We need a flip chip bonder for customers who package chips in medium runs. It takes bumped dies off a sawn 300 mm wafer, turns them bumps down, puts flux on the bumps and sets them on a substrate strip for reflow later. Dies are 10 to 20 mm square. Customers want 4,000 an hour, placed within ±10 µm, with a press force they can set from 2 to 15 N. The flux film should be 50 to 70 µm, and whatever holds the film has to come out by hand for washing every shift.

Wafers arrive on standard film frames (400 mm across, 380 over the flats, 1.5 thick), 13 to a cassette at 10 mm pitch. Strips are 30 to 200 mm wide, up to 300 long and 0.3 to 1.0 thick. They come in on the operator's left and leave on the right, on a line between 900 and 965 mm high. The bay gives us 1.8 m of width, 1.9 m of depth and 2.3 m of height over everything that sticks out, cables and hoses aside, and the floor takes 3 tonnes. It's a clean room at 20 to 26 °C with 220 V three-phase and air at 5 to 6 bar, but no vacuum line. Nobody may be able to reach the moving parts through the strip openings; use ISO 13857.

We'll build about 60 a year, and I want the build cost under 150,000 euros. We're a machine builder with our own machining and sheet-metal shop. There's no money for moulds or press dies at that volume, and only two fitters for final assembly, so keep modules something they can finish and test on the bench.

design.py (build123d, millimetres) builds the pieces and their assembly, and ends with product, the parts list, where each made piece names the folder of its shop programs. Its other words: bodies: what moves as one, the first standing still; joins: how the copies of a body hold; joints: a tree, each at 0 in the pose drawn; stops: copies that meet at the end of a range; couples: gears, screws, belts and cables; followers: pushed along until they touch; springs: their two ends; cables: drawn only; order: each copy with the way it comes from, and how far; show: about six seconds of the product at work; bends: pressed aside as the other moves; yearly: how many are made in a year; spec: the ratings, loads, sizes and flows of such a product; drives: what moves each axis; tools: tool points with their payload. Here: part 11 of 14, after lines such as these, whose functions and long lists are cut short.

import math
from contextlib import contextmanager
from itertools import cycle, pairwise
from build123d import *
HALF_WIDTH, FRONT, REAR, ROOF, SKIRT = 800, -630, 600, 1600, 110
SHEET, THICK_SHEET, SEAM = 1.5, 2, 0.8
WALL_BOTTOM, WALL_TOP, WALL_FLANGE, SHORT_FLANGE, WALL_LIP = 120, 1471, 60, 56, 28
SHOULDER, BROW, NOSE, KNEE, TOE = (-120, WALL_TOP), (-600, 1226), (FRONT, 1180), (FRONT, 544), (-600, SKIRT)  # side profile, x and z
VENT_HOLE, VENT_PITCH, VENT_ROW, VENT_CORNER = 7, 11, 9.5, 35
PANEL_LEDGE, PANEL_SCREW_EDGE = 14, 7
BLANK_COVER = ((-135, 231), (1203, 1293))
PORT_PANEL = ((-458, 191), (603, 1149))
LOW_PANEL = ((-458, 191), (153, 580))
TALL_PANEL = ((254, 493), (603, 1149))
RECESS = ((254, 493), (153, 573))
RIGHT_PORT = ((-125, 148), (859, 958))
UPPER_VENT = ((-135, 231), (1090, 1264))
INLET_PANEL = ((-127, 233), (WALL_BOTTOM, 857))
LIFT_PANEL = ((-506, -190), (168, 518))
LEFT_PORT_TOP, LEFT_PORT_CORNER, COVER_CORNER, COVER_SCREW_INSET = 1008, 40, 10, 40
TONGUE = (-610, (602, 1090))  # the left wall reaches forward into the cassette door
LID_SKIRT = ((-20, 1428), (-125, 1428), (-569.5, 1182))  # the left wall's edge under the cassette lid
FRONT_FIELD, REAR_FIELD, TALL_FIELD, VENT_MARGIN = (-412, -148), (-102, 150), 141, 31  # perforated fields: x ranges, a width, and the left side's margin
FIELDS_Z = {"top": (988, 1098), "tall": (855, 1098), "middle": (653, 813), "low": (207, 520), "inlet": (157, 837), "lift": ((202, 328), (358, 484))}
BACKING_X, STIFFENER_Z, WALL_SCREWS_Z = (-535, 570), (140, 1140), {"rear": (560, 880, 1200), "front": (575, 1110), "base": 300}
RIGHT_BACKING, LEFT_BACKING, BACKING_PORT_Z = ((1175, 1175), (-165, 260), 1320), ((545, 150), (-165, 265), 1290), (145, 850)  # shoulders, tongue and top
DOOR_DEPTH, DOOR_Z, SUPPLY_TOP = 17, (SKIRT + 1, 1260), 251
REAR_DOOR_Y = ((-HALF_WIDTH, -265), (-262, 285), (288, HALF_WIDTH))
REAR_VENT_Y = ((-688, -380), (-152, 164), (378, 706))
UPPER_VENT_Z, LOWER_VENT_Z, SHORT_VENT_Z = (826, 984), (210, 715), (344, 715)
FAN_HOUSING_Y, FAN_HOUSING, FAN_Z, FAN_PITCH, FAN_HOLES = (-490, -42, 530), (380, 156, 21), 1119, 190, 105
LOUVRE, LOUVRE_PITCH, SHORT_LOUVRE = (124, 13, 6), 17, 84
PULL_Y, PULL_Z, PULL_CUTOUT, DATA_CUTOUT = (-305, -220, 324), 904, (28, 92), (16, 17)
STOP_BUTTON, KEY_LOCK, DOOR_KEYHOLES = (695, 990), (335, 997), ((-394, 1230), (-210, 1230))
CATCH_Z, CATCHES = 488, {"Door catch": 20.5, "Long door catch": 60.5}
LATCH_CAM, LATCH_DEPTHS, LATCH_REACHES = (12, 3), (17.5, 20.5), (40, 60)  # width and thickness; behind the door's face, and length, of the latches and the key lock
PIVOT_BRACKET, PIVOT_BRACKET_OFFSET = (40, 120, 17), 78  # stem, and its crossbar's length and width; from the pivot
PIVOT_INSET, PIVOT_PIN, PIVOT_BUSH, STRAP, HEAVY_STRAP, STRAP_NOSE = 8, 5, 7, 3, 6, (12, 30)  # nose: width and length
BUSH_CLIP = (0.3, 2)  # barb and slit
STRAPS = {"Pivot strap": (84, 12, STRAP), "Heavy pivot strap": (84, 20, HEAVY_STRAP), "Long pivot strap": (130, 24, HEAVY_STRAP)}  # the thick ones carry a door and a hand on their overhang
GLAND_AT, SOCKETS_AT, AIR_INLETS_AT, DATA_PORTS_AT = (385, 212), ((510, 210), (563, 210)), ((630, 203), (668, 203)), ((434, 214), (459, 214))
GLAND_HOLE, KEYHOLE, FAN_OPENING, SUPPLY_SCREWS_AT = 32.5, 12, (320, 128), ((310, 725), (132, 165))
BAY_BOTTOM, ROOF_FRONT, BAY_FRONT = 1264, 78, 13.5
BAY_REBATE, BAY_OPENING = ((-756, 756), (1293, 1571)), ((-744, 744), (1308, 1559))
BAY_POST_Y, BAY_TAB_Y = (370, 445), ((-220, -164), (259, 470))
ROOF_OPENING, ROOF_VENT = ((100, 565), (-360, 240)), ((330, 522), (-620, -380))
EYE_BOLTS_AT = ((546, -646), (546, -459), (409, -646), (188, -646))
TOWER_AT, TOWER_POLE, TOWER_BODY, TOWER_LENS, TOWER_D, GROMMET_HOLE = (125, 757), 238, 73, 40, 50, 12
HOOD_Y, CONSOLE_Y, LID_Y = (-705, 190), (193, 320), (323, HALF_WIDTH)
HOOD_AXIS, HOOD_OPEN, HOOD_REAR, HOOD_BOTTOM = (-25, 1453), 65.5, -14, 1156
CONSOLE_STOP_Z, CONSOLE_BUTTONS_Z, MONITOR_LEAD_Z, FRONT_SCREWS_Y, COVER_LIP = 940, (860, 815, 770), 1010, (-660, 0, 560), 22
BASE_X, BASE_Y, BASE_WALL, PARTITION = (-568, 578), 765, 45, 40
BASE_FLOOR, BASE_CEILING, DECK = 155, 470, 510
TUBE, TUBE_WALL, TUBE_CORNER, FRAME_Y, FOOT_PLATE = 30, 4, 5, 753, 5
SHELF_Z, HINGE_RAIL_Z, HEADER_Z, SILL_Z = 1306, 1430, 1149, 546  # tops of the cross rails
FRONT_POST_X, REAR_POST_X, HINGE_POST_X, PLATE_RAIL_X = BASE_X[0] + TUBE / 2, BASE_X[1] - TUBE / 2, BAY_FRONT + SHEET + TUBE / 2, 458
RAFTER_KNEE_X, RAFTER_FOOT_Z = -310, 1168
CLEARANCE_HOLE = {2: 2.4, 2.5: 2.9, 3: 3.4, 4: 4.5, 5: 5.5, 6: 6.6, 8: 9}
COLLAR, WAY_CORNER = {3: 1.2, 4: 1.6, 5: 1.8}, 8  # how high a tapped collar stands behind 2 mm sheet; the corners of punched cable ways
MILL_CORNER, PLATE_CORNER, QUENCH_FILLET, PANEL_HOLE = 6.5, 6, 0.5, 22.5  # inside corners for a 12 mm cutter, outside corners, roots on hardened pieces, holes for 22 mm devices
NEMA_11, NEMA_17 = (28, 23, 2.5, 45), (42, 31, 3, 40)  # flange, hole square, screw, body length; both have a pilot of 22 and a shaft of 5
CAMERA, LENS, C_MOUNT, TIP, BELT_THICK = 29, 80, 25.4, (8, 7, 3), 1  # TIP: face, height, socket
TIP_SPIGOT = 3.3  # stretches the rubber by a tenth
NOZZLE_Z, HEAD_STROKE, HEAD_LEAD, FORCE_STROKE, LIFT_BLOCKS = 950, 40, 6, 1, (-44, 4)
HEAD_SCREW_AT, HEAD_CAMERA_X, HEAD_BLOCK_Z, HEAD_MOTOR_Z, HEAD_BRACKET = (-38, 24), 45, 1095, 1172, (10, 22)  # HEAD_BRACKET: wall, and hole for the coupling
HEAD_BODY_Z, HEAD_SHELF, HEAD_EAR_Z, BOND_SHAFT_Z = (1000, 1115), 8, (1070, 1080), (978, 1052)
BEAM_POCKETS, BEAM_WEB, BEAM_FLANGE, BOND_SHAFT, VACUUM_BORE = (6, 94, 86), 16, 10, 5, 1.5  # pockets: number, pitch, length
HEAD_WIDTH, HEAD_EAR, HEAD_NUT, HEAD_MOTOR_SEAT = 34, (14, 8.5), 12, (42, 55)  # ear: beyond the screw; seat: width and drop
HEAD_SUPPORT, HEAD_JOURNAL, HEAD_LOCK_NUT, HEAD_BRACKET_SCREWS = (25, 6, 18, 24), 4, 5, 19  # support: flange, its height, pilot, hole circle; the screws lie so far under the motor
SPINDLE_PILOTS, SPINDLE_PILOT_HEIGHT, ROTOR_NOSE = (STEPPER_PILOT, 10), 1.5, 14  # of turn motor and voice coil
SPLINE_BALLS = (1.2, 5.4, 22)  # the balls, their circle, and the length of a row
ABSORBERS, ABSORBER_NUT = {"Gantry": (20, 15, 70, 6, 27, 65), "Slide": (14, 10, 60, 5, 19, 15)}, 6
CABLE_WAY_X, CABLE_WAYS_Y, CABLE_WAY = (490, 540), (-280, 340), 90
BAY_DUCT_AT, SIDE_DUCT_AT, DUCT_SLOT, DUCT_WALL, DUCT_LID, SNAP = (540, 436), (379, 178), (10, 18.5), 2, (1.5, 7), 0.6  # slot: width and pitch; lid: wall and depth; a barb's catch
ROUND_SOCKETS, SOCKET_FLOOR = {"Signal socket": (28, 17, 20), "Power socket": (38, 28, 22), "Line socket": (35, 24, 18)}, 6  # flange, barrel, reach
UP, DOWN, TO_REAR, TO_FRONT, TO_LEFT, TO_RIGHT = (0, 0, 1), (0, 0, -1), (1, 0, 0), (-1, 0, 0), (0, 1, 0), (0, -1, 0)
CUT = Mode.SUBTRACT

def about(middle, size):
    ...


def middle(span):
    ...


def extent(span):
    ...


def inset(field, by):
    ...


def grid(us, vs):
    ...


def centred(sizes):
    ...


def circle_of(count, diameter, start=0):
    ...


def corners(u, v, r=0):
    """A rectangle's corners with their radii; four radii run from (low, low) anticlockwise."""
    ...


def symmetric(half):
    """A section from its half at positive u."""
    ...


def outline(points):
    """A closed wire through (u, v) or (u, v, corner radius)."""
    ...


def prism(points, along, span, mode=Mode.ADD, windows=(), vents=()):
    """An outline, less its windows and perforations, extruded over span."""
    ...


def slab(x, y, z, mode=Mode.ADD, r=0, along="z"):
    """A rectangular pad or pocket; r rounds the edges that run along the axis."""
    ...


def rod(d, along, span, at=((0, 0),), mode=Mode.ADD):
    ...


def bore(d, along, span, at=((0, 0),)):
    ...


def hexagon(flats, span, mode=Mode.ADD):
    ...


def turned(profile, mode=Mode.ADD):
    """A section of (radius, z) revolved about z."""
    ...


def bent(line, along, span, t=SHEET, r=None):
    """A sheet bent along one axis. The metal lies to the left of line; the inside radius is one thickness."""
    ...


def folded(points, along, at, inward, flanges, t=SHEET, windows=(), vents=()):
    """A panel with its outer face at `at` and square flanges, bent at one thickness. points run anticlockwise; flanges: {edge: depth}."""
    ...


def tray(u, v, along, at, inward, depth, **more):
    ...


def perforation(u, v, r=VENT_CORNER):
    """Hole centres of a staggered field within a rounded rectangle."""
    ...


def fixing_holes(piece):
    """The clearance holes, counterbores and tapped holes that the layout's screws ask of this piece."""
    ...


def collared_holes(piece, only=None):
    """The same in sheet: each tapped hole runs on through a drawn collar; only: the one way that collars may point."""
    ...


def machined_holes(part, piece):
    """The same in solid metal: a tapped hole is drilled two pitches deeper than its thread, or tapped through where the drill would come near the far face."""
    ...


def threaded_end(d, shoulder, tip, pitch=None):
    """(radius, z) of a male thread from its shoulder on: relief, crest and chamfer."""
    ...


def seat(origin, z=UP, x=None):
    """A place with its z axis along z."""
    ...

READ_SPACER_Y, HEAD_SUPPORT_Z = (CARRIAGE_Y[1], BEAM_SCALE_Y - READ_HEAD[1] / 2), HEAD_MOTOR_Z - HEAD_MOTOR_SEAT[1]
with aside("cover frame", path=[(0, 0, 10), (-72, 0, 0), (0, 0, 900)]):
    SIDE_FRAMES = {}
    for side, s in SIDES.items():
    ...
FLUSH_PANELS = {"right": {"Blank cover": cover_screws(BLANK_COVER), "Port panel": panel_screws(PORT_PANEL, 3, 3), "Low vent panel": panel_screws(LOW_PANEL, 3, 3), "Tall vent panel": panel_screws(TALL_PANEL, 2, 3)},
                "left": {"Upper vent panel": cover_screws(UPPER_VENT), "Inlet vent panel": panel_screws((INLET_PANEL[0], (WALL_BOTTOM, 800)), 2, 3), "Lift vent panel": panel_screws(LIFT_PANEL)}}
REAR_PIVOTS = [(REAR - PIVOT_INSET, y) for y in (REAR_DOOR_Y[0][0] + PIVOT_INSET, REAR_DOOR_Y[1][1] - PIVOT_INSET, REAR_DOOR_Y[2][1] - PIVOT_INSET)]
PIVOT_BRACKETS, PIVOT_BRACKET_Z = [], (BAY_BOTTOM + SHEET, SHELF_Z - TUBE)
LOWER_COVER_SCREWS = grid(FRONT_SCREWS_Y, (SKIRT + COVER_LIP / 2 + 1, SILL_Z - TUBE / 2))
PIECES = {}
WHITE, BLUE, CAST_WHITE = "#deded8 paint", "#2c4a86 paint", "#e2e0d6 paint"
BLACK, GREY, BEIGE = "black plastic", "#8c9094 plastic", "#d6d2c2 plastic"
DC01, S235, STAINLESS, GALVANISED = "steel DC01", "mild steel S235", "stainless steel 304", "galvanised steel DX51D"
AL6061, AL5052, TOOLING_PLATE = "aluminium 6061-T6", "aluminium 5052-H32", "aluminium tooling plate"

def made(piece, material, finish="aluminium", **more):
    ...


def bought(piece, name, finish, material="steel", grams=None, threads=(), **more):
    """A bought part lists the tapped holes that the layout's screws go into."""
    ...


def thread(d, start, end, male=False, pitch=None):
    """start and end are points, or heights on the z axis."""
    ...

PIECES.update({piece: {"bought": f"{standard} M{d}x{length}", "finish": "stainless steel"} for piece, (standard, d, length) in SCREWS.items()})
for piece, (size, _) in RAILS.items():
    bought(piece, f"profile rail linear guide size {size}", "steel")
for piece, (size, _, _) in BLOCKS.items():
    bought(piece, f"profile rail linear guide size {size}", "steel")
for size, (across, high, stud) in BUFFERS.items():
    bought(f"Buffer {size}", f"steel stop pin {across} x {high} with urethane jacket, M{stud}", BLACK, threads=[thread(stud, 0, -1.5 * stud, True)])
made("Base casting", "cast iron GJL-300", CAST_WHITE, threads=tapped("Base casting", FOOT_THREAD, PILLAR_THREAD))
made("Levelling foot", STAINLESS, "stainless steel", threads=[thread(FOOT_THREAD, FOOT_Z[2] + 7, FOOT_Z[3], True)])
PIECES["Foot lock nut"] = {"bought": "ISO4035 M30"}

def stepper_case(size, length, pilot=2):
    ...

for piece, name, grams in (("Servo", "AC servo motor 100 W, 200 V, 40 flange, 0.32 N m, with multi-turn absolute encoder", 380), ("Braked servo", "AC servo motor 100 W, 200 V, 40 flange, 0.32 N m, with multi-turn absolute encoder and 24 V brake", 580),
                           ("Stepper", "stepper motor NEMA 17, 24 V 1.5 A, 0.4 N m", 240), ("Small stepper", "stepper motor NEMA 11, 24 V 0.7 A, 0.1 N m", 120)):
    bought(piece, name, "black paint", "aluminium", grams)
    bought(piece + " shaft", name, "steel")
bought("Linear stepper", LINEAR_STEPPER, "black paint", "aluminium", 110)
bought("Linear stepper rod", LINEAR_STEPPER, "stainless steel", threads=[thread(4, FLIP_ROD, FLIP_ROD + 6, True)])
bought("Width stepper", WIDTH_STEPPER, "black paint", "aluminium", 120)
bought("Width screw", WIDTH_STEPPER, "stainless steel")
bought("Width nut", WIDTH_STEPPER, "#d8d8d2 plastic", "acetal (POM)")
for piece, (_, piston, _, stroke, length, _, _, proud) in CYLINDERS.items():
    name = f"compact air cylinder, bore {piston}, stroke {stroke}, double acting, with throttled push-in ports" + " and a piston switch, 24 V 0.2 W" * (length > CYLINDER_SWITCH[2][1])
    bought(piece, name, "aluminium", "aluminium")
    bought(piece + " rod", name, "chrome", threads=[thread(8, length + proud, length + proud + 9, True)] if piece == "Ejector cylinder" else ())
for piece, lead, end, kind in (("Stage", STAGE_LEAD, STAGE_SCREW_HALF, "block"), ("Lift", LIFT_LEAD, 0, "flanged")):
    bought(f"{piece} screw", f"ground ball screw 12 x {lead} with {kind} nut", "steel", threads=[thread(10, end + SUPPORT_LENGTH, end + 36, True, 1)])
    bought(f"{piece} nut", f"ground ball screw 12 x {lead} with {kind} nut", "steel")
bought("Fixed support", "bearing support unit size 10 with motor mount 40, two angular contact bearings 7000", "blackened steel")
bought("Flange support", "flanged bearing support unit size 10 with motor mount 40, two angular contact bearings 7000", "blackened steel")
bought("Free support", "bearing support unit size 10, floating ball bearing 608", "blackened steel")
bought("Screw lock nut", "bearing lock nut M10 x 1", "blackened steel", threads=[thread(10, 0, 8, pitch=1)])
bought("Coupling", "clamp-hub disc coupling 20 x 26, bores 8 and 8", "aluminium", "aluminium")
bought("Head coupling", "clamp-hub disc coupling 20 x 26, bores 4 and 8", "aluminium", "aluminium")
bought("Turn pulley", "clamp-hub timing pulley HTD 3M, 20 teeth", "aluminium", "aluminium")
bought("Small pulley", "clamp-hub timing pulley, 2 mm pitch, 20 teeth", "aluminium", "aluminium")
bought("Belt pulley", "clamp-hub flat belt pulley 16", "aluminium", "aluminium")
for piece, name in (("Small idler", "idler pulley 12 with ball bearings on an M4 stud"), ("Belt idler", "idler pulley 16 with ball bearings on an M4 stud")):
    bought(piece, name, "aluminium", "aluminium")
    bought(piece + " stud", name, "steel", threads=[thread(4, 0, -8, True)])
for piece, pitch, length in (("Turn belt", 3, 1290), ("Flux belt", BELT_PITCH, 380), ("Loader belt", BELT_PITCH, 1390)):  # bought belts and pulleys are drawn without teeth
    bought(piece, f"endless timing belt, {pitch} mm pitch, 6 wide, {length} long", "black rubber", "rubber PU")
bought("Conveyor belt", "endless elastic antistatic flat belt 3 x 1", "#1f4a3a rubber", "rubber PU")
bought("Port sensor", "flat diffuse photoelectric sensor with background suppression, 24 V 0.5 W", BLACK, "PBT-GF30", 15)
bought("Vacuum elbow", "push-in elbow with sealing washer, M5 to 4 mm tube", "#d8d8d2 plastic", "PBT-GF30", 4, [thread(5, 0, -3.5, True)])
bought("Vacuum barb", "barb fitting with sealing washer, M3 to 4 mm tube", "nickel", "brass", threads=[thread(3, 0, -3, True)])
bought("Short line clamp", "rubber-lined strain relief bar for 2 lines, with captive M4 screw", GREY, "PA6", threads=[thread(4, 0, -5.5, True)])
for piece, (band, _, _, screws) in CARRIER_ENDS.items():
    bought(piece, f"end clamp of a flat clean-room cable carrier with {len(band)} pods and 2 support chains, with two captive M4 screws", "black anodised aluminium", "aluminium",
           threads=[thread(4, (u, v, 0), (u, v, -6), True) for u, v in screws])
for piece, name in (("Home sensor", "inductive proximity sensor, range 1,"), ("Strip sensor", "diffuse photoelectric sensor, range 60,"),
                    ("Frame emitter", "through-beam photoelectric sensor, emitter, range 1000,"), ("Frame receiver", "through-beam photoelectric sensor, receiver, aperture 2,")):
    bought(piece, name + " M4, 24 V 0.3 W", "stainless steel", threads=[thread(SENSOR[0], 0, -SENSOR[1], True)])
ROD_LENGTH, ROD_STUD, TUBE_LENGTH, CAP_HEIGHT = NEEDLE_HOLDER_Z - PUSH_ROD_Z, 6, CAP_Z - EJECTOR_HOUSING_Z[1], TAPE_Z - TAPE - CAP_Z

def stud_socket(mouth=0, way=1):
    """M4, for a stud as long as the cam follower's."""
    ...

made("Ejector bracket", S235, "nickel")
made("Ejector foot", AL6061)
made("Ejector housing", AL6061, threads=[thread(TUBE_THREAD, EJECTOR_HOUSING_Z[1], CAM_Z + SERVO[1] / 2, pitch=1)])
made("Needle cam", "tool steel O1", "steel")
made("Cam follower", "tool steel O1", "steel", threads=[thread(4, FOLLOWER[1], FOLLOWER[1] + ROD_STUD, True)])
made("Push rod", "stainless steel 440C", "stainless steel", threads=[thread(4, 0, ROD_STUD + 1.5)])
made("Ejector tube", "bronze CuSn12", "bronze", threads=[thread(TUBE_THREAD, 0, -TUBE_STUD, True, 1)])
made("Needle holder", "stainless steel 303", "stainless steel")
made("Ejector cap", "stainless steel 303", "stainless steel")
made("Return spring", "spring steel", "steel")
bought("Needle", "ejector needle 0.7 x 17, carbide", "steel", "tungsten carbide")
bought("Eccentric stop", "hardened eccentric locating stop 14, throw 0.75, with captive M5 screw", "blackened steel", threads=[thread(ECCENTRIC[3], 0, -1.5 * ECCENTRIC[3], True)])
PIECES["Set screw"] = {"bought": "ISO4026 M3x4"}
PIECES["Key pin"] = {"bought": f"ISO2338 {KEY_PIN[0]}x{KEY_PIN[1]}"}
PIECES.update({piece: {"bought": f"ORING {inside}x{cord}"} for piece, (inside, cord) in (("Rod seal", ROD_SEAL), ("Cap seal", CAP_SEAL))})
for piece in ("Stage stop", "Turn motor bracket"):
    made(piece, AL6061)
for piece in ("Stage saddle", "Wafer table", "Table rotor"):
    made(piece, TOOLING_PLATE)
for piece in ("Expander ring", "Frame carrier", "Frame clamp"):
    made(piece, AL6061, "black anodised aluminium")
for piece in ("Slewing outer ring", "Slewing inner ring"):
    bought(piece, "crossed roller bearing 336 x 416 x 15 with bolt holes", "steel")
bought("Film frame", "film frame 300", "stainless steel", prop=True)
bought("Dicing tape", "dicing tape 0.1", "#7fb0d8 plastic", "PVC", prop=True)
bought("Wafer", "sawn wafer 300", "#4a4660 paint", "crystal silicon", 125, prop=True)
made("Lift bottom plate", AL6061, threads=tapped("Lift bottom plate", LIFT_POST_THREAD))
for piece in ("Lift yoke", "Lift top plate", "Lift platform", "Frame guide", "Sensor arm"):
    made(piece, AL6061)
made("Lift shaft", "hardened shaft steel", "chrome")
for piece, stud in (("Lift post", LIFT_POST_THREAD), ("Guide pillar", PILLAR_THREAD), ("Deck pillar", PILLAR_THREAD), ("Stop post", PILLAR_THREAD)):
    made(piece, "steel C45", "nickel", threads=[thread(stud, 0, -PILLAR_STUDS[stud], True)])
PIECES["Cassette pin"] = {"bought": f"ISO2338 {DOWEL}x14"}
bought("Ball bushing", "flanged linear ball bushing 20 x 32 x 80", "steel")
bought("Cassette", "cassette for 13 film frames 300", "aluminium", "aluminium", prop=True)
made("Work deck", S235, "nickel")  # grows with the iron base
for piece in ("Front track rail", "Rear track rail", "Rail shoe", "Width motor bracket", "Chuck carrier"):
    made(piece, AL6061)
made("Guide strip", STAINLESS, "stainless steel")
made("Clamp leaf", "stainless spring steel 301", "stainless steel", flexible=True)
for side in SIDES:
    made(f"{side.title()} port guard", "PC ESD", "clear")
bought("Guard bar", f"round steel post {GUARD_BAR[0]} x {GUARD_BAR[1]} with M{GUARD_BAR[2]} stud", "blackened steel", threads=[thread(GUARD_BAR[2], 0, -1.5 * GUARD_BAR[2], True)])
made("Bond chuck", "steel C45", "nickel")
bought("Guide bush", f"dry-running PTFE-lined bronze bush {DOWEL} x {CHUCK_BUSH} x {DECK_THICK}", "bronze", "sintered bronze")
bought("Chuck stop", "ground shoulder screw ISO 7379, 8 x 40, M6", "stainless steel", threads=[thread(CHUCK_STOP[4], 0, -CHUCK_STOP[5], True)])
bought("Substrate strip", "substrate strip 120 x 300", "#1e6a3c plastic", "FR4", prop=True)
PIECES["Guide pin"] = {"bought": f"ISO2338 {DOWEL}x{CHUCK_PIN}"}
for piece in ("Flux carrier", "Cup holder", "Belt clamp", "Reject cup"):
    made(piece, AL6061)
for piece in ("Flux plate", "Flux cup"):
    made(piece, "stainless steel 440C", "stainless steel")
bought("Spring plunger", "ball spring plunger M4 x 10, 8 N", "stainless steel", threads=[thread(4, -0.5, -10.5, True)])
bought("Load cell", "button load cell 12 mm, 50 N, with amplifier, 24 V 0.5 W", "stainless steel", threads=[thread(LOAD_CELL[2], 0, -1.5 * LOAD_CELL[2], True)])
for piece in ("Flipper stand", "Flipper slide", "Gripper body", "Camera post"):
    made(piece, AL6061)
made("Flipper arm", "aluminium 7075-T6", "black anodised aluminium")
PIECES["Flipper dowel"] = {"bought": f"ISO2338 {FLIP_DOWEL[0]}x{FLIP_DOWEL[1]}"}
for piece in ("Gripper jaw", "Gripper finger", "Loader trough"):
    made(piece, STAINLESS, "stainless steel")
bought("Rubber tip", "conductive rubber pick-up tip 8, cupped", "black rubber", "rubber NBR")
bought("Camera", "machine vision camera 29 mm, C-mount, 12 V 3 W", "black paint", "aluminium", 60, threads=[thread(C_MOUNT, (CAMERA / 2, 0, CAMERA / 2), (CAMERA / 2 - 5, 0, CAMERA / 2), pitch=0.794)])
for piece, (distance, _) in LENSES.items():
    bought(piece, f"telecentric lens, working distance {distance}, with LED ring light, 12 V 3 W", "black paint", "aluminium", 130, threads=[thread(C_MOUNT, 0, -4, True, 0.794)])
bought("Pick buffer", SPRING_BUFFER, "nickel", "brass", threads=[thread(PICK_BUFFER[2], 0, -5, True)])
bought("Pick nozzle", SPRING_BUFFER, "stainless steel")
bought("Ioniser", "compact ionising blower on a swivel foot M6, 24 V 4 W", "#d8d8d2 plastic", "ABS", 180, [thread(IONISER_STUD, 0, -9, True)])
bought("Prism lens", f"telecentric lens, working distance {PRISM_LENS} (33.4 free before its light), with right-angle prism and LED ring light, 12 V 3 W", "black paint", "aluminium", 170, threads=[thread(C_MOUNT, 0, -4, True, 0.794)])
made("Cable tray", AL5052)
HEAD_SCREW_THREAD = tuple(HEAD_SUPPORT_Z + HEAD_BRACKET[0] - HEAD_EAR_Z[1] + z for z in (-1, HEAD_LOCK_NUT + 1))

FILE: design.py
def make_head_screw():
    shoulder = HEAD_SUPPORT_Z - HEAD_SUPPORT[1] - HEAD_EAR_Z[1]
    with BuildPart() as part:
        rod(6, "z", (-HEAD_STROKE - 20, shoulder))
        rod(HEAD_JOURNAL, "z", (shoulder, HEAD_MOTOR_Z - 27 - HEAD_EAR_Z[1]))
    return part.part


def make_head_support():
    flange, high, pilot, _ = HEAD_SUPPORT
    with BuildPart() as part:
        slab(about(0, flange), about(0, flange), (0, high - 0.02), r=3)
        rod(pilot - 0.04, "z", (0.02 - HEAD_BRACKET[0], 0))
        bore(HEAD_JOURNAL + 0.04, "z", (-HEAD_BRACKET[0], high))
        fixing_holes("Head support")
    return part.part


def make_head_nut():
    with BuildPart() as part:
        slab((-13, 13), (-7, 7), (0, 4), r=4)
        rod(HEAD_NUT - 0.04, "z", (-15, 0))
        bore(6.06, "z", (-15, 4))
        fixing_holes("Head nut")
    return part.part


TURN_MOTOR_LENGTH, ROTOR_TOP = 40, BOND_SHAFT_Z[1] - HEAD_BODY_Z[0] - HEAD_SHELF
BOND_SHAFT_LENGTH, MAGNET_END = extent(BOND_SHAFT_Z), HEAD_BODY_Z[1] - HEAD_SHELF - BOND_SHAFT_Z[1]


def make_turn_motor():
    with BuildPart() as part:
        stepper_case(NEMA_11, TURN_MOTOR_LENGTH, 0)
        rod(SPINDLE_PILOTS[0] - 0.01, "z", (0, SPINDLE_PILOT_HEIGHT))
        bore(ROTOR_NOSE + 0.06, "z", (-TURN_MOTOR_LENGTH, SPINDLE_PILOT_HEIGHT))
        bore(18.1, "z", (-30, -8))
        fixing_holes("Turn motor")
    return part.part


def make_turn_motor_rotor():
    """It is the spline's nut: at each end, two rows of preloaded balls fill the shaft's grooves without play."""
    end, (ball, circle, length) = HEAD_BODY_Z[0] + HEAD_SHELF - BOND_SHAFT_Z[0] - FORCE_STROKE, SPLINE_BALLS
    with BuildPart() as part:
        rod(ROTOR_NOSE, "z", (-ROTOR_TOP, end))
        rod(18, "z", (-29.95, -8.05))
        bore(BOND_SHAFT + 0.1, "z", (-ROTOR_TOP, end))
        for z in (2 - ROTOR_TOP, end - 2 - length):
            rod(ball, "z", (z, z + length), circle_of(2, circle))
    return part.part


def make_bond_shaft():
    r, inside, top = BOND_SHAFT / 2, VACUUM_BORE / 2, BOND_SHAFT_LENGTH
    with BuildPart() as part:
        turned([(inside, -ROD_STUD), *threaded_end(4, 0, -ROD_STUD)[::-1], (r, 0), (r, top), *threaded_end(4, top, top + ROD_STUD), (inside, top + ROD_STUD)])
        bore(SPLINE_BALLS[0], "z", (0, top), circle_of(2, SPLINE_BALLS[1]))  # ball grooves
    return part.part


def make_collet_holder():
    top, inside, spigot = BOND_SHAFT_Z[0] - NOZZLE_Z, VACUUM_BORE / 2, TIP_SPIGOT / 2
    with BuildPart() as part:
        turned([(inside, TIP[1] - 4), (spigot, TIP[1] - 4), (spigot, TIP[1]), (3, TIP[1]), (6, TIP[1] + 10), (6, top), (inside, top)])
        stud_socket(top, -1)
    return part.part


def make_voice_coil():
    pilot = (SPINDLE_PILOTS[1] - 0.01) / 2
    with BuildPart() as part:
        turned([(1, -SPINDLE_PILOT_HEIGHT), (pilot, -SPINDLE_PILOT_HEIGHT), (pilot, 0), (15, 0), (15, 32), (9.3, 32), (9.3, 12), (2, 12), (2, 5), (1, 5)])
        fixing_holes("Voice coil")
    return part.part


def make_voice_coil_magnet():
    with BuildPart() as part:
        turned([(0.75, 7), (1.98, 7), (1.98, 14), (9, 14), (9, 34), (6, 34), (6, MAGNET_END), (2, MAGNET_END), (2, MAGNET_END - 8), (0.75, MAGNET_END - 8)])
    return part.part


for piece in ("Gantry saddle", "Gantry beam", "Head carriage", "Head motor bracket", "Camera block", "Read head spacer"):
    made(piece, AL6061)
made("Beam back plate", DC01, "nickel")
for kind, (d, stroke, length, cap, _, joules) in ABSORBERS.items():
    bought(f"{kind} absorber", f"hydraulic shock absorber M{d} x 1.5 with cap and lock nut, stroke {stroke}, {joules} J", "nickel", threads=[thread(d, -cap - stroke, -cap - stroke - length, True)])
made("Head body", AL6061, "black anodised aluminium")
bought("Head support", "flanged bearing support unit size 4, two preloaded angular contact bearings", "blackened steel")
bought("Head lock nut", "bearing lock nut M4 x 0.5", "blackened steel", threads=[thread(HEAD_JOURNAL, 0, HEAD_LOCK_NUT, pitch=0.5)])
made("Collet holder", "stainless steel 303", "stainless steel", threads=[thread(4, BOND_SHAFT_Z[0] - NOZZLE_Z, BOND_SHAFT_Z[0] - NOZZLE_Z - ROD_STUD - 1.5)])
for kind, name, grams in (("Gantry", "iron-core linear motor 300 N, 200 V 3.5 A", 1500), ("Beam", "iron-core linear motor 80 N, 200 V 1.5 A", 450)):
    bought(f"{kind} magnet track", name, "nickel")
    bought(f"{kind} forcer", name, "black paint", grams=grams)
bought("Scale", "self-adhesive steel tape scale, absolute code, 420 long", "gold")
bought("Read head", "absolute optical encoder read head, 0.1 micron, 5 V 1 W", "black paint", "aluminium", 35)
for piece in ("Head screw", "Head nut"):
    bought(piece, f"miniature ball screw 6 x {HEAD_LEAD}", "steel", threads=[thread(HEAD_JOURNAL, *HEAD_SCREW_THREAD, True, 0.5)] if piece == "Head screw" else ())
TURN_MOTOR, VOICE_COIL = "servo motor 28 mm with a preloaded hollow ball spline 5, no backlash, and absolute encoder, 24 V 15 W", "moving-magnet voice coil actuator 30 mm with contact sensor and a vacuum feed-through with floating gap seal, 25 N peak, 24 V 20 W"
bought("Turn motor", TURN_MOTOR, "aluminium", "aluminium", 100)
bought("Turn motor rotor", TURN_MOTOR, "steel")
bought("Bond shaft", TURN_MOTOR, "steel", threads=[thread(4, 0, -ROD_STUD, True), thread(4, BOND_SHAFT_LENGTH, BOND_SHAFT_LENGTH + ROD_STUD, True)])
bought("Voice coil", VOICE_COIL, "nickel", grams=110)
bought("Voice coil magnet", VOICE_COIL, "nickel", threads=[thread(4, MAGNET_END, MAGNET_END - 8)])


# ---- Cover frame
TUBE_OUTSIDE, TUBE_INSIDE = (corners(*inset([about(0, TUBE)] * 2, wall), TUBE_CORNER - wall) for wall in (0, TUBE_WALL))
FRAME_LINE = [Vector(x, 0, z) for x, z in ((FRONT_POST_X, DECK + FOOT_PLATE), (FRONT_POST_X, RAFTER_FOOT_Z), (RAFTER_KNEE_X, SHELF_Z - TUBE / 2), (REAR_POST_X - TUBE / 2, SHELF_Z - TUBE / 2))]


def mitred_tube(k):
    """Length k of the side frame's line, mitred where it meets the next."""
    runs = [(b - a).normalized() for a, b in zip(FRAME_LINE, FRAME_LINE[1:])]
    start, end = FRAME_LINE[k:k + 2]
    extrude(Plane(origin=start - runs[k] * TUBE, x_dir=TO_LEFT, z_dir=runs[k]) * Face(outline(TUBE_OUTSIDE), [outline(TUBE_INSIDE)]), amount=(end - start).length + 2 * TUBE, dir=runs[k])
    split(bisect_by=Plane(origin=start, z_dir=runs[k] + runs[max(k - 1, 0)]), keep=Keep.TOP)
    split(bisect_by=Plane(origin=end, z_dir=runs[k] + runs[min(k + 1, 2)]), keep=Keep.BOTTOM)


def make_front_post():
    with BuildPart() as part:
        mitred_tube(0)
        fixing_holes("Front post")
    return part.part


def make_rafter():
    with BuildPart() as part:
        mitred_tube(1)
    return part.part


def make_side_rail():
    with BuildPart() as part:
        mitred_tube(2)
    return part.part


def make_rear_post():
    with BuildPart() as part:
        prism(TUBE_OUTSIDE, "z", (0, WALL_TOP - 5 - DECK - FOOT_PLATE), windows=[TUBE_INSIDE])
        fixing_holes("Rear post")
    return part.part


def make_hinge_post():
    with BuildPart() as part:
        prism(TUBE_OUTSIDE, "z", (0, HINGE_RAIL_Z - SHELF_Z), windows=[TUBE_INSIDE])
    return part.part


def make_cross_rail(piece):
    with BuildPart() as part:
        prism(TUBE_OUTSIDE, "y", about(0, 2 * FRAME_Y - TUBE), windows=[TUBE_INSIDE])
        fixing_holes(piece)
    return part.part


def make_post_foot():
    with BuildPart() as part:
        slab((-TUBE / 2, 60), (-TUBE / 2, 60), (0, FOOT_PLATE), r=(0, 5, 5, 5))
        fixing_holes("Post foot")
    return part.part


for piece in ("Front post", "Rafter", "Side rail", "Rear post", "Hinge post", "Post foot", *(f"{name.title()} cross rail" for name in CROSS)):
    made(piece, S235, WHITE)

# ---- Side walls
WALL_REAR, WALL_FRONT, WALL_INSIDE = BASE_X[1] + SHEET, BASE_X[0] - SHEET, HALF_WIDTH - SHEET


def make_right_wall():
    profile = [(TOE[0] - 1, WALL_BOTTOM), (WALL_REAR, WALL_BOTTOM), (WALL_REAR, WALL_TOP), SHOULDER, BROW, NOSE, KNEE]
    wide = HALF_WIDTH + HOOD_Y[0] - 3
    with BuildPart() as part:
        folded(profile, "y", -HALF_WIDTH, 1, {1: WALL_FLANGE, 2: wide, 3: wide, 4: wide, 5: wide, 6: wide},
               windows=[corners(*BLANK_COVER, COVER_CORNER), *(corners(*field, 2) for field in (PORT_PANEL, LOW_PANEL, TALL_PANEL, RECESS))])
        slab((BAY_FRONT - 3, WALL_REAR - SHEET - 0.1), (WALL_LIP - HALF_WIDTH, HOOD_Y[0]), (WALL_TOP - SHEET, WALL_TOP), CUT)  # only a lip under the top housing
        fixing_holes("Right wall")
    return part.part


def backing_outline(shoulders, tongue, top):
    (front, rear), (first, second) = BACKING_X, shoulders
    return [(front, SKIRT), (rear, SKIRT), (rear, second), (tongue[1], second), (tongue[1], top), (tongue[0], top), (tongue[0], first), (front, first)]


def make_right_wall_backing():
    with BuildPart() as part:
        prism(backing_outline(*RIGHT_BACKING), "y", (-WALL_INSIDE, THICK_SHEET - WALL_INSIDE),
              windows=[*(corners(*inset(field, PANEL_LEDGE), 3) for field in (BLANK_COVER, PORT_PANEL, LOW_PANEL, TALL_PANEL)), corners(*inset(RECESS, 11), 2)])
        collared_holes("Right wall backing")
    return part.part


def make_wall_stiffener():
    with BuildPart() as part:
        bent([(WALL_FRONT, WALL_FLANGE - HALF_WIDTH), (WALL_FRONT, -WALL_INSIDE), (WALL_FRONT + WALL_LIP, -WALL_INSIDE)], "z", STIFFENER_Z)
        fixing_holes("Wall stiffener")
    return part.part


def make_left_wall():
    (port_front, port_rear), (tongue_x, (tongue_low, tongue_high)) = INLET_PANEL[0], TONGUE
    profile = [(WALL_FRONT, WALL_BOTTOM), (port_front, WALL_BOTTOM), (port_front, LEFT_PORT_TOP, LEFT_PORT_CORNER), (port_rear, LEFT_PORT_TOP, LEFT_PORT_CORNER), (port_rear, WALL_BOTTOM),
               (WALL_REAR, WALL_BOTTOM), (WALL_REAR, WALL_TOP), (BAY_FRONT - 3, WALL_TOP), *LID_SKIRT, (WALL_FRONT, tongue_high), (tongue_x, tongue_high), (tongue_x, tongue_low), (WALL_FRONT, tongue_low)]
    with BuildPart() as part:
        folded(profile, "y", HALF_WIDTH, -1, {5: WALL_FLANGE, 6: WALL_LIP, 9: WALL_LIP, 10: SHORT_FLANGE, 14: SHORT_FLANGE}, windows=[corners(*UPPER_VENT, COVER_CORNER), corners(*LIFT_PANEL, 2)])
        for z in ((tongue_low - 2, tongue_low), (tongue_high, tongue_high + 2)):  # bend reliefs
            slab((WALL_FRONT, WALL_FRONT + 4), (HALF_WIDTH - WALL_FLANGE, HALF_WIDTH), z, CUT)
        fixing_holes("Left wall")
    return part.part


def make_left_wall_backing():
    (x0, x1), ledge, (low, sill) = INLET_PANEL[0], PANEL_LEDGE, BACKING_PORT_Z
    port = [(x0 + ledge, low), (x1 - ledge, low), (x1 - ledge, sill), (x1 + 2, sill), (x1 + 2, LEFT_PORT_TOP + 2), (x0 - 2, LEFT_PORT_TOP + 2), (x0 - 2, sill), (x0 + ledge, sill)]
    with BuildPart() as part:
        prism(backing_outline(*LEFT_BACKING), "y", (WALL_INSIDE - THICK_SHEET, WALL_INSIDE),
              windows=[port, *(corners(*inset(field, ledge), 3) for field in (UPPER_VENT, LIFT_PANEL))])
        collared_holes("Left wall backing")
    return part.part


def flush_panel(piece, field, side, corner=2, windows=(), vents=()):
    with BuildPart() as part:
        prism(corners(*inset(field, SEAM), corner - SEAM), "y", (side * WALL_INSIDE, side * HALF_WIDTH), windows=windows, vents=[hole for vent in vents for hole in perforation(*vent)])
        fixing_holes(piece)
    return part.part


ROUND_FRONT, ROUND_REAR, ROUND_TOP, ROUND_BOTTOM = (VENT_CORNER, 0, 0, VENT_CORNER), (0, VENT_CORNER, VENT_CORNER, 0), (0, 0, VENT_CORNER, VENT_CORNER), (VENT_CORNER, VENT_CORNER, 0, 0)


def make_blank_cover():
    return flush_panel("Blank cover", BLANK_COVER, -1, COVER_CORNER)


def make_port_panel():
    upper, lower = FIELDS_Z["top"], FIELDS_Z["middle"]
    return flush_panel("Port panel", PORT_PANEL, -1, windows=[corners(*RIGHT_PORT, 4)], vents=[((FRONT_FIELD[0], REAR_FIELD[1]), upper), (FRONT_FIELD, lower, ROUND_FRONT), (REAR_FIELD, lower, ROUND_REAR)])


def make_low_vent_panel():
    z = FIELDS_Z["low"]
    return flush_panel("Low vent panel", LOW_PANEL, -1, vents=[(FRONT_FIELD, z, ROUND_FRONT), (REAR_FIELD, z, ROUND_REAR)])


def make_tall_vent_panel():
    x = about(middle(TALL_PANEL[0]), TALL_FIELD)
    return flush_panel("Tall vent panel", TALL_PANEL, -1, vents=[(x, FIELDS_Z["tall"], ROUND_TOP), (x, FIELDS_Z["middle"], ROUND_BOTTOM)])


def make_upper_vent_panel():
    return flush_panel("Upper vent panel", UPPER_VENT, 1, COVER_CORNER, vents=[(*inset(UPPER_VENT, VENT_MARGIN), 8)])


def make_inlet_vent_panel():
    return flush_panel("Inlet vent panel", INLET_PANEL, 1, vents=[(inset(INLET_PANEL, VENT_MARGIN)[0], FIELDS_Z["inlet"], 8)])


def make_lift_vent_panel():
    return flush_panel("Lift vent panel", LIFT_PANEL, 1, vents=[(inset(LIFT_PANEL, VENT_MARGIN + 2)[0], z, 8) for z in FIELDS_Z["lift"]])


for piece in ("Right wall", "Right wall backing", "Wall stiffener", "Left wall", "Left wall backing", *FLUSH_PANELS["right"], *FLUSH_PANELS["left"]):
    made(piece, DC01, WHITE)

# ---- Top housing
CHEEK_BOTTOM = WALL_TOP + 3


def make_top_housing():
    rise = Vector(ROOF_FRONT - BAY_FRONT, ROOF - CHEEK_BOTTOM).normalized()
    notch = [tuple(Vector(BAY_FRONT, CHEEK_BOTTOM) + rise * 2 * SHEET + rise.cross(Vector(UP)) * across)[:2] for across in (5, -5)]
    with BuildPart() as part:
        bent([(REAR - DOOR_DEPTH, BAY_BOTTOM), (REAR, BAY_BOTTOM), (REAR, ROOF), (ROOF_FRONT, ROOF), (BAY_FRONT, CHEEK_BOTTOM), (BAY_FRONT, SHELF_Z - TUBE)], "y", (-WALL_INSIDE, WALL_INSIDE))
        for s in (-1, 1):  # the front skirt passes between the side frames
            prism([(0, BAY_BOTTOM), (30, BAY_BOTTOM), *notch], "y", (s * (FRAME_Y - TUBE / 2 - 4), s * HALF_WIDTH), CUT)
        slab((REAR - SHEET, REAR), *BAY_REBATE, CUT, r=2, along="x")
        slab(*ROOF_OPENING, (ROOF - SHEET, ROOF), CUT, r=5)
        bore(GROMMET_HOLE, "z", (ROOF - SHEET, ROOF), [TOWER_AT])
        bore(CLEARANCE_HOLE[8], "z", (ROOF - SHEET, ROOF), EYE_BOLTS_AT)
        fixing_holes("Top housing")
        bore(VENT_HOLE, "z", (ROOF - SHEET, ROOF), [(x, y) for y, x in perforation(*ROOF_VENT[::-1], 8)])
    return part.part


def make_housing_cheek():
    bend = 2 * SHEET
    with BuildPart() as part:
        prism([(REAR - DOOR_DEPTH, BAY_BOTTOM), (REAR, BAY_BOTTOM, bend), (REAR, ROOF, bend), (ROOF_FRONT, ROOF, bend), (BAY_FRONT, CHEEK_BOTTOM), (REAR - DOOR_DEPTH, CHEEK_BOTTOM)], "y", about(0, SHEET))
    return part.part


def make_bay_backing():
    (y0, y1), (z0, z1) = BAY_OPENING
    tabs = [p for a, b in BAY_TAB_Y for p in ((a, z1), (a, z1 - 7), (b, z1 - 7), (b, z1))]
    x = (REAR - SHEET - THICK_SHEET, REAR - SHEET)
    with BuildPart() as part:
        prism([(y0 - 40, z0 + 1), (y0, z0 + 1), (y0, z1), *tabs, (y1, z1), (y1, z0 + 1), (y1 + 40, z0 + 1), (y1 + 40, ROOF - 6), (y0 - 40, ROOF - 6)], "x", x)
        collared_holes("Bay backing")
    return part.part


def make_bay_post():
    with BuildPart() as part:
        slab((REAR - SHEET, REAR), BAY_POST_Y, inset(BAY_REBATE, SEAM)[1], r=2, along="x")
        fixing_holes("Bay post")
    return part.part


def make_shelf():
    """Its rear lip is the bay's lower rebate."""
    half, top = FRAME_Y - TUBE / 2 - 2, SHELF_Z + THICK_SHEET
    with BuildPart() as part:
        bent([(REAR - SHEET, SHELF_Z - 24), (REAR - SHEET, top), (BAY_FRONT + 4, top)], "y", (-half, half), THICK_SHEET)
        for y in CABLE_WAYS_Y:
            slab(CABLE_WAY_X, about(y, CABLE_WAY), (SHELF_Z, top), CUT, r=WAY_CORNER)
        collared_holes("Shelf", DOWN)
    return part.part


for piece in ("Top housing", "Housing cheek", "Bay backing", "Bay post", "Shelf"):
    made(piece, DC01, WHITE)


def make_eye_bolt():
    with BuildPart() as part:
        turned([(0, -13), (4, -13), (4, 0), (10, 0), (10, 3), (6, 7), (0, 7)])
        with Locations(Pos(0, 0, 19) * Rot(90, 0, 0)):
            Torus(14, 4)
    return part.part


def make_grommet(hole, sheet, passage):
    r, inside = hole / 2, passage / 2
    with BuildPart() as part:
        turned([(inside, -sheet - 2), (r + 1.5, -sheet - 2, 1), (r + 1.5, -sheet), (r, -sheet), (r, 0), (r + SNAP, 0), (r - 0.5, 3), (inside, 3)])
    return part.part


def make_tower_pole():
    with BuildPart() as part:
        turned([(10, 0), (33, 0), (33, 8), (15, 11), (15, 51), (9, 51), (9, TOWER_POLE), (7, TOWER_POLE), (7, 5), (10, 5)])
        fixing_holes("Tower pole")
    return part.part


def make_tower_body():
    with BuildPart() as part:
        turned([(0, 0), (15, 0), (15, 14), (TOWER_D / 2, 16, 4), (TOWER_D / 2, TOWER_BODY), (0, TOWER_BODY)])
    return part.part


def make_tower_lens():
    r = TOWER_D / 2
    with BuildPart() as part:
        turned([(0, 0), *(p for z in range(0, TOWER_LENS, 8) for p in ((r - 0.7, z), (r, z + 4))), (r - 0.7, TOWER_LENS), (0, TOWER_LENS)])
    return part.part


def make_tower_cap():
    with BuildPart() as part:
        turned([(0, 0), (TOWER_D / 2, 0), (TOWER_D / 2, 9, 4), (0, 9)])
    return part.part


TOWER = "LED signal tower 50 mm, three tiers on a pole, 24 V 4 W"
bought("Eye bolt", "DIN 580 eye bolt M8", "chrome", threads=[thread(8, 0, -13, True)])
PIECES["Eye bolt nut"] = {"bought": "ISO4032 M8"}
bought("Console grommet", f"split snap-in cable grommet for a hole of {PANEL_HOLE} in sheet {THICK_SHEET}", "black rubber", "rubber EPDM")
bought("Grommet", f"snap-in cable grommet for a hole of {GROMMET_HOLE} in sheet {SHEET}", "black rubber", "rubber EPDM")
bought("Tower pole", TOWER, "aluminium", "aluminium", 180)
bought("Tower body", TOWER, "#e4dcc4 plastic", "ABS", 110)
bought("Tower cap", TOWER, "#e4dcc4 plastic", "ABS", 12)
for colour, shade in (("green", "#0c9c84"), ("amber", "#e0a010"), ("red", "#d02020")):
    bought(f"Tower lens {colour}", TOWER, shade + " plastic", "PC", 40)


# ---- Rear doors
def pull_cutout(y, z):
    return corners(about(y, PULL_CUTOUT[0]), about(z, PULL_CUTOUT[1]), 4)

def rear_door(k, bottom, lower_vent, upper_holes=None):
    fan_opening = corners(about(FAN_HOUSING_Y[k], FAN_OPENING[0]), about(FAN_Z, FAN_OPENING[1]), 4)
    tray(REAR_DOOR_Y[k], (bottom, DOOR_Z[1]), "x", REAR, -1, DOOR_DEPTH, windows=[fan_opening, pull_cutout(PULL_Y[k], PULL_Z)],
         vents=(upper_holes or perforation(REAR_VENT_Y[k], UPPER_VENT_Z)) + perforation(REAR_VENT_Y[k], lower_vent))
    bore(PIVOT_BUSH, "z", (bottom, DOOR_Z[1]), [REAR_PIVOTS[k]])


def make_right_rear_door():
    with BuildPart() as part:
        rear_door(0, DOOR_Z[0], LOWER_VENT_Z)
        bore(KEYHOLE, "x", (REAR - SHEET, REAR), DOOR_KEYHOLES[:1])
    return part.part


def make_middle_rear_door():
    with BuildPart() as part:
        rear_door(1, DOOR_Z[0], LOWER_VENT_Z)
        bore(KEYHOLE, "x", (REAR - SHEET, REAR), DOOR_KEYHOLES[1:])
    return part.part


def make_left_rear_door():
    with BuildPart() as part:
        rear_door(2, SUPPLY_TOP + STRAP + 1, SHORT_VENT_Z, [hole for hole in perforation(REAR_VENT_Y[2], UPPER_VENT_Z) if math.dist(hole, STOP_BUTTON) > 62])
        bore(PANEL_HOLE, "x", (REAR - SHEET, REAR), [STOP_BUTTON, KEY_LOCK])
    return part.part


def louvre(y, z, length, drop, mode):
    """A louvre's hood, open downward, drop under the housing's face."""
    _, wide, high = LOUVRE
    x = FAN_HOUSING[2] - drop
    low, top, crest = [(x, y + s * length / 2, z - wide / 2) for s in (-1, 1)], [(x, y + s * length / 2, z + wide / 2) for s in (-1, 1)], [(x + high, y + s * (length / 2 - high), z - wide / 2) for s in (-1, 1)]
    sides = ((low[0], low[1], top[1], top[0]), (low[0], low[1], crest[1], crest[0]), (top[0], top[1], crest[1], crest[0]), (low[0], top[0], crest[0]), (low[1], top[1], crest[1]))
    add(Solid(Shell([Face(Wire.make_polygon(side)) for side in sides])), mode=mode)


def make_fan_housing():
    width, height, depth = FAN_HOUSING
    with BuildPart() as part:
        tray(about(0, width), about(0, height), "x", depth, -1, depth)
        for y, k in grid(about(0, FAN_PITCH), range(-3, 3)):
            for drop, mode in ((0, Mode.ADD), (SHEET, CUT)):
                louvre(y, k * LOUVRE_PITCH, LOUVRE[0] if k > -3 else SHORT_LOUVRE, drop, mode)
        fixing_holes("Fan housing")
    return part.part


def make_air_ribbon():
    """Three streamers on an adhesive tag show that the fan runs."""
    with BuildPart() as part:
        bent([(0, 9), (0, -9), (13, -30), (20, -62), (18, -100)], "y", (-19, 19), 0.3, 8)
        for y in ((-19, -14), (-10, -2), (2, 10), (14, 19)):
            slab((-1, 25), y, (-110, -6), CUT)
    return part.part


def make_supply_panel():
    x = (REAR - SHEET, REAR)
    with BuildPart() as part:
        tray(REAR_DOOR_Y[2], (DOOR_Z[0], SUPPLY_TOP), "x", REAR, -1, DOOR_DEPTH, windows=[corners(about(y, DATA_CUTOUT[0]), about(z, DATA_CUTOUT[1]), 1) for y, z in DATA_PORTS_AT])
        bore(GLAND_HOLE, "x", x, [GLAND_AT])
        bore(PANEL_HOLE, "x", x, SOCKETS_AT + AIR_INLETS_AT)
        fixing_holes("Supply panel")
    return part.part


for piece in ("Right rear door", "Middle rear door", "Left rear door", "Fan housing", "Supply panel"):
    made(piece, DC01, WHITE)
made("Air ribbon", "PET", "#3f86d6 plastic", flexible=True)


def make_fan():
    with BuildPart() as part:
        slab((-60, 60), (-60, 60), (0, 25), r=6)
        bore(116, "z", (0, 25))
        rod(44, "z", (0, 24))
        with PolarLocations(39, 4):
            Box(42, 4, 3, align=(Align.CENTER, Align.CENTER, Align.MIN))
        with Locations((0, 0, 14)), PolarLocations(37, 7):
            Box(36, 20, 1.5, rotation=(40, 0, 0))
        fixing_holes("Fan")
    return part.part


def barbs(opening, width):
    """Two ramps that catch behind a panel, at the ends of its opening."""
    for s in (-1, 1):
        prism([(s * (opening / 2 - 1), -SHEET), (s * (opening / 2 + SNAP), -SHEET), (s * (opening / 2 - 1), -10)], "x", about(0, width))


def make_flush_pull():
    with BuildPart() as part:
        slab((-21, 21), (-58, 58), (0, 5), r=8)
        slab(about(0, PULL_CUTOUT[0] - 1), about(0, PULL_CUTOUT[1] - 1), (-14, 0), r=4)
        slab((-12, 12), (-43, 43), (-12, 5), CUT, r=4)
        barbs(PULL_CUTOUT[1], 14)
    return part.part


def make_door_catch(piece):
    length = CATCHES[piece]
    with BuildPart() as part:
        rod(5, "z", (-6, 0))
        hexagon(10, (0, length - 6))
        rod(20, "z", (length - 6, length))
    return part.part


def make_stop_button_guard():
    with BuildPart() as part:
        turned([(0, -28), (11, -28), (11, 0), (38, 0), (38, 44), (35, 44), (34, 6), (14, 6), (14, 20), (5.05, 20), (5.05, 14), (8, 14), (8, 7), (0, 7)])
        slab((-40, 40), (-19, 19), (21, 50), CUT, r=5, along="x")
    return part.part


def make_stop_button():
    with BuildPart() as part:
        turned([(0, 11), (7.9, 11), (7.9, 14), (5, 14), (5, 25), (20, 25), (20, 38, 5), (0, 40)])
    return part.part


def cam_stops(r, depth):
    """A rim on a lock's end that leaves its cam a quarter turn."""
    (width, t), edge = LATCH_CAM, -LATCH_CAM[0] / 2 - 0.02
    rod(2 * r, "z", (-depth - t, 0.1 - depth))
    slab((edge, width), (edge, width), (-depth - t, 0.1 - depth), CUT)


def latch_cam(depth, reach):
    width, t = LATCH_CAM
    rod(width, "z", (-depth - t, -depth))
    slab((0, reach), about(0, width), (-depth - t, -depth), r=(0, 4, 4, 0))


def make_key_lock():
    end = 0.1 - LATCH_DEPTHS[1]
    with BuildPart() as part:
        turned([(5.05, end), (11, end), (11, 0), (14, 0), (13, 5), (7.05, 5), (7.05, 0), (5.05, 0)])
        cam_stops(10, LATCH_DEPTHS[1])
    return part.part


def make_key_lock_plug():
    end = -LATCH_DEPTHS[1]
    with BuildPart() as part:
        turned([(0, end), (5, end), (5, 0.05), (7, 0.05), (7, 5.5), (0, 5.5)])
        slab(about(0, 6), about(0, 6), (end - LATCH_CAM[1], end))
        slab((-2, 2), (-13, 13), (5.2, 31), r=8, along="x")  # key
        slab((-1, 4), (8, 42), (9, 31), r=8, along="x")  # its spare
    return part.part


def make_key_lock_cam():
    with BuildPart() as part:
        latch_cam(LATCH_DEPTHS[1], LATCH_REACHES[1])
        slab(about(0, 6), about(0, 6), (-30, 0), CUT)
    return part.part


def make_door_latch():
    end = 0.1 - LATCH_DEPTHS[0]
    with BuildPart() as part:
        turned([(4.05, end), (10, end), (10, -4), (13, -4), (13, -SHEET), (5.55, -SHEET), (5.55, -10), (4.05, -10)])
        cam_stops(10, LATCH_DEPTHS[0])
    return part.part


def make_door_latch_cam():
    with BuildPart() as part:
        turned([(0, -LATCH_DEPTHS[0]), (4, -LATCH_DEPTHS[0]), (4, -9.95), (5.5, -9.95), (5.5, -2), (0, -2)])
        hexagon(5, (-8, -2), CUT)
        latch_cam(LATCH_DEPTHS[0], LATCH_REACHES[0])
    return part.part


def make_pivot_bracket():
    (stem, length, width), back = PIVOT_BRACKET, REAR - 2 * SHEET - REAR_POST_X
    with BuildPart() as part:
        prism([(x, y, r) for y, x, r in symmetric([(stem / 2, 2 - TUBE / 2, 3), (stem / 2, back - width, 3.5), (length / 2, back - width, 2), (length / 2, back, 2)])], "z", (0, extent(PIVOT_BRACKET_Z)))
        machined_holes(part, "Pivot bracket")
    return part.part


def make_mains_gland():
    with BuildPart() as part:
        turned([(9.5, -12), (16, -12), (16, 0), (19, 0), (19, 42), (16, 44), (16, 56), (20, 58), (20, 76), (14, 82), (9.5, 82)])
        hexagon(42, (0, 8))
        bore(19, "z", (0, 8))
    return part.part


def make_air_bulkhead():
    with BuildPart() as part:
        turned([(0, -18), (11, -18), (11, 0), (10.5, 0), (10.5, 20), (8, 20), (8, 22), (10, 22), (10, 24), (0, 24)])
        hexagon(26, (0, 6))
        bore(12, "z", (-18, 24))
    return part.part


def make_socket(piece):
    flange, barrel, reach = ROUND_SOCKETS[piece]
    with BuildPart() as part:
        slab(about(0, flange), about(0, flange), (0, 3), r=3)
        turned([(0, -16), (11, -16), (11, 0), (barrel / 2, 0), (barrel / 2, reach), (barrel / 2 - 1.5, reach), (barrel / 2 - 1.5, SOCKET_FLOOR), (0, SOCKET_FLOOR)])
        bore(3, "z", (0, 3), grid(*centred([flange - 7] * 2)))
    return part.part


def make_data_port():
    with BuildPart() as part:
        slab((-9.5, 9.5), (-10, 10), (0, 1.5), r=1)
        slab((-7.5, 7.5), (-8, 8), (-18, 0))
        slab((-6, 6), (-5, 5), (-10, 4), CUT)
        barbs(DATA_CUTOUT[1], 8)
    return part.part


def make_pin(d, span):
    with BuildPart() as part:
        rod(d, "z", span)
    return part.part


def make_spacer(outside, hole, length):
    with BuildPart() as part:
        rod(outside, "z", (0, length))
        bore(hole, "z", (0, length))
    return part.part


def make_pivot_strap(piece):
    (length, width, t), (nose, neck) = STRAPS[piece], STRAP_NOSE
    with BuildPart() as part:
        slab((-nose / 2, length), about(0, nose), (-1 - t, -1), r=5)
        if width > nose:
            slab((neck, length), about(0, width), (-1 - t, -1), r=3)
        rod(PIVOT_PIN - 0.1, "z", (-1, 9))
        fixing_holes(piece)
    return part.part


def make_pivot_bush():
    """A slit clip bearing: its barb springs out behind the door's flange, and the pin keeps it there."""
    seat_r, grip = PIVOT_BUSH / 2, SHEET + 0.2
    barb, slit = BUSH_CLIP
    with BuildPart() as part:
        turned([(PIVOT_PIN / 2, -1), (5, -1), (5, 0), (seat_r, 0), (seat_r, grip), (seat_r + barb, grip), (seat_r - barb, 8), (PIVOT_PIN / 2, 8)])
        slab((0, 6), about(0, slit), (-1, 8), CUT)
    return part.part


STOP_SWITCH, PIVOT = "emergency stop button 40 mm with guard, 2 NC contacts, 24 V 3 A", "door pivot hinge, 5 mm pin on a strap, with clip-in bush"
bought("Fan", "axial fan 120 x 120 x 25, 24 V 6 W", BLACK, "PBT-GF30", 190)
bought("Flush pull", "flush door pull 42 x 116", "#85898e plastic", "ABS")
for piece, length in CATCHES.items():
    bought(piece, f"magnetic catch 30 N on a standoff M5, {length} long" + ", with reed contact 24 V 0.5 A" * (piece == "Door catch"), "zinc steel", threads=[thread(5, 0, -6, True)])
bought("Stop button guard", STOP_SWITCH, "#e8b020 plastic", "PA6", 90, [thread(22, 0, -28, True, 1.5)])
bought("Stop button", STOP_SWITCH, "#b81818 plastic", "PA6")
made("Pivot bracket", AL6061)
CAM_LOCK, QUARTER_TURN = "cam lock 22 mm with two keys", "weld-on quarter-turn cam latch with detent, for a 5 mm key"
bought("Key lock", CAM_LOCK, BLACK, "zinc", threads=[thread(22, 0, -20, True, 1.5)])
bought("Key lock plug", CAM_LOCK, BLACK, "zinc")
bought("Key lock cam", CAM_LOCK, "zinc steel")
bought("Door latch", QUARTER_TURN, "steel")
bought("Door latch cam", QUARTER_TURN, "blackened steel")
bought("Mains gland", "cable gland M32 with strain relief", BLACK, "PA6", threads=[thread(32, 0, -12, True, 1.5)])
bought("Gland nut", "lock nut M32 x 1.5", BLACK, "PA6", threads=[thread(32, 0, 6, pitch=1.5)])
bought("Air bulkhead", "push-in bulkhead union for 12 mm tube, M22", "blackened steel", "brass", threads=[thread(22, 0, -18, True, 1.5)])
bought("Line socket", "circular panel socket, M22, for the line's ready signals", BLACK, "PA6", threads=[thread(22, 0, -16, True, 1.5)])
bought("Panel nut", "lock nut M22 x 1.5", "zinc steel", threads=[thread(22, 0, 5, pitch=1.5)])
bought("Data port", "RJ45 panel coupler", BLACK, "ABS")
for piece in STRAPS:
    bought(piece, PIVOT, "stainless steel")
bought("Pivot bush", PIVOT, BLACK, "acetal (POM)")

# ---- Front
HOOD_LINE = [(HOOD_REAR, WALL_TOP), SHOULDER, BROW, NOSE, (FRONT, HOOD_BOTTOM)]
CHEEK_X = WALL_FRONT - 2.5
CHEEK_EDGE = [(CHEEK_X, LID_SKIRT[2][1] + 2), (LID_SKIRT[1][0], LID_SKIRT[1][1] + 3), (LID_SKIRT[0][0] - 10, LID_SKIRT[0][1] + 3)]


def make_lower_cover():
    lip, x, lean = COVER_LIP, BASE_X[0], (KNEE[0] - TOE[0]) / (KNEE[1] - TOE[1])
    with BuildPart() as part:
        bent([(x, KNEE[1] - lip), (x, KNEE[1]), KNEE, TOE, (x, SKIRT), (x, SKIRT + lip)], "y", (HOOD_Y[0] + SHEET, WALL_INSIDE))
        slab((CHEEK_X, x), (HALF_WIDTH - WALL_FLANGE - 2, HALF_WIDTH), (SKIRT, KNEE[1]), CUT)
        for y, z in LOWER_COVER_SCREWS:  # for the key
            with Locations(seat((TOE[0] + (z - SKIRT) * lean, y, z), (1, 0, -lean))):
                Cylinder(5, 4 * SHEET, mode=CUT)
        fixing_holes("Lower cover")
    return part.part


def make_lower_cover_cheek():
    with BuildPart() as part:
        prism([(CHEEK_X, KNEE[1]), (*KNEE, 2 * SHEET), (*TOE, 2 * SHEET), (CHEEK_X, SKIRT)], "y", about(0, SHEET))
    return part.part
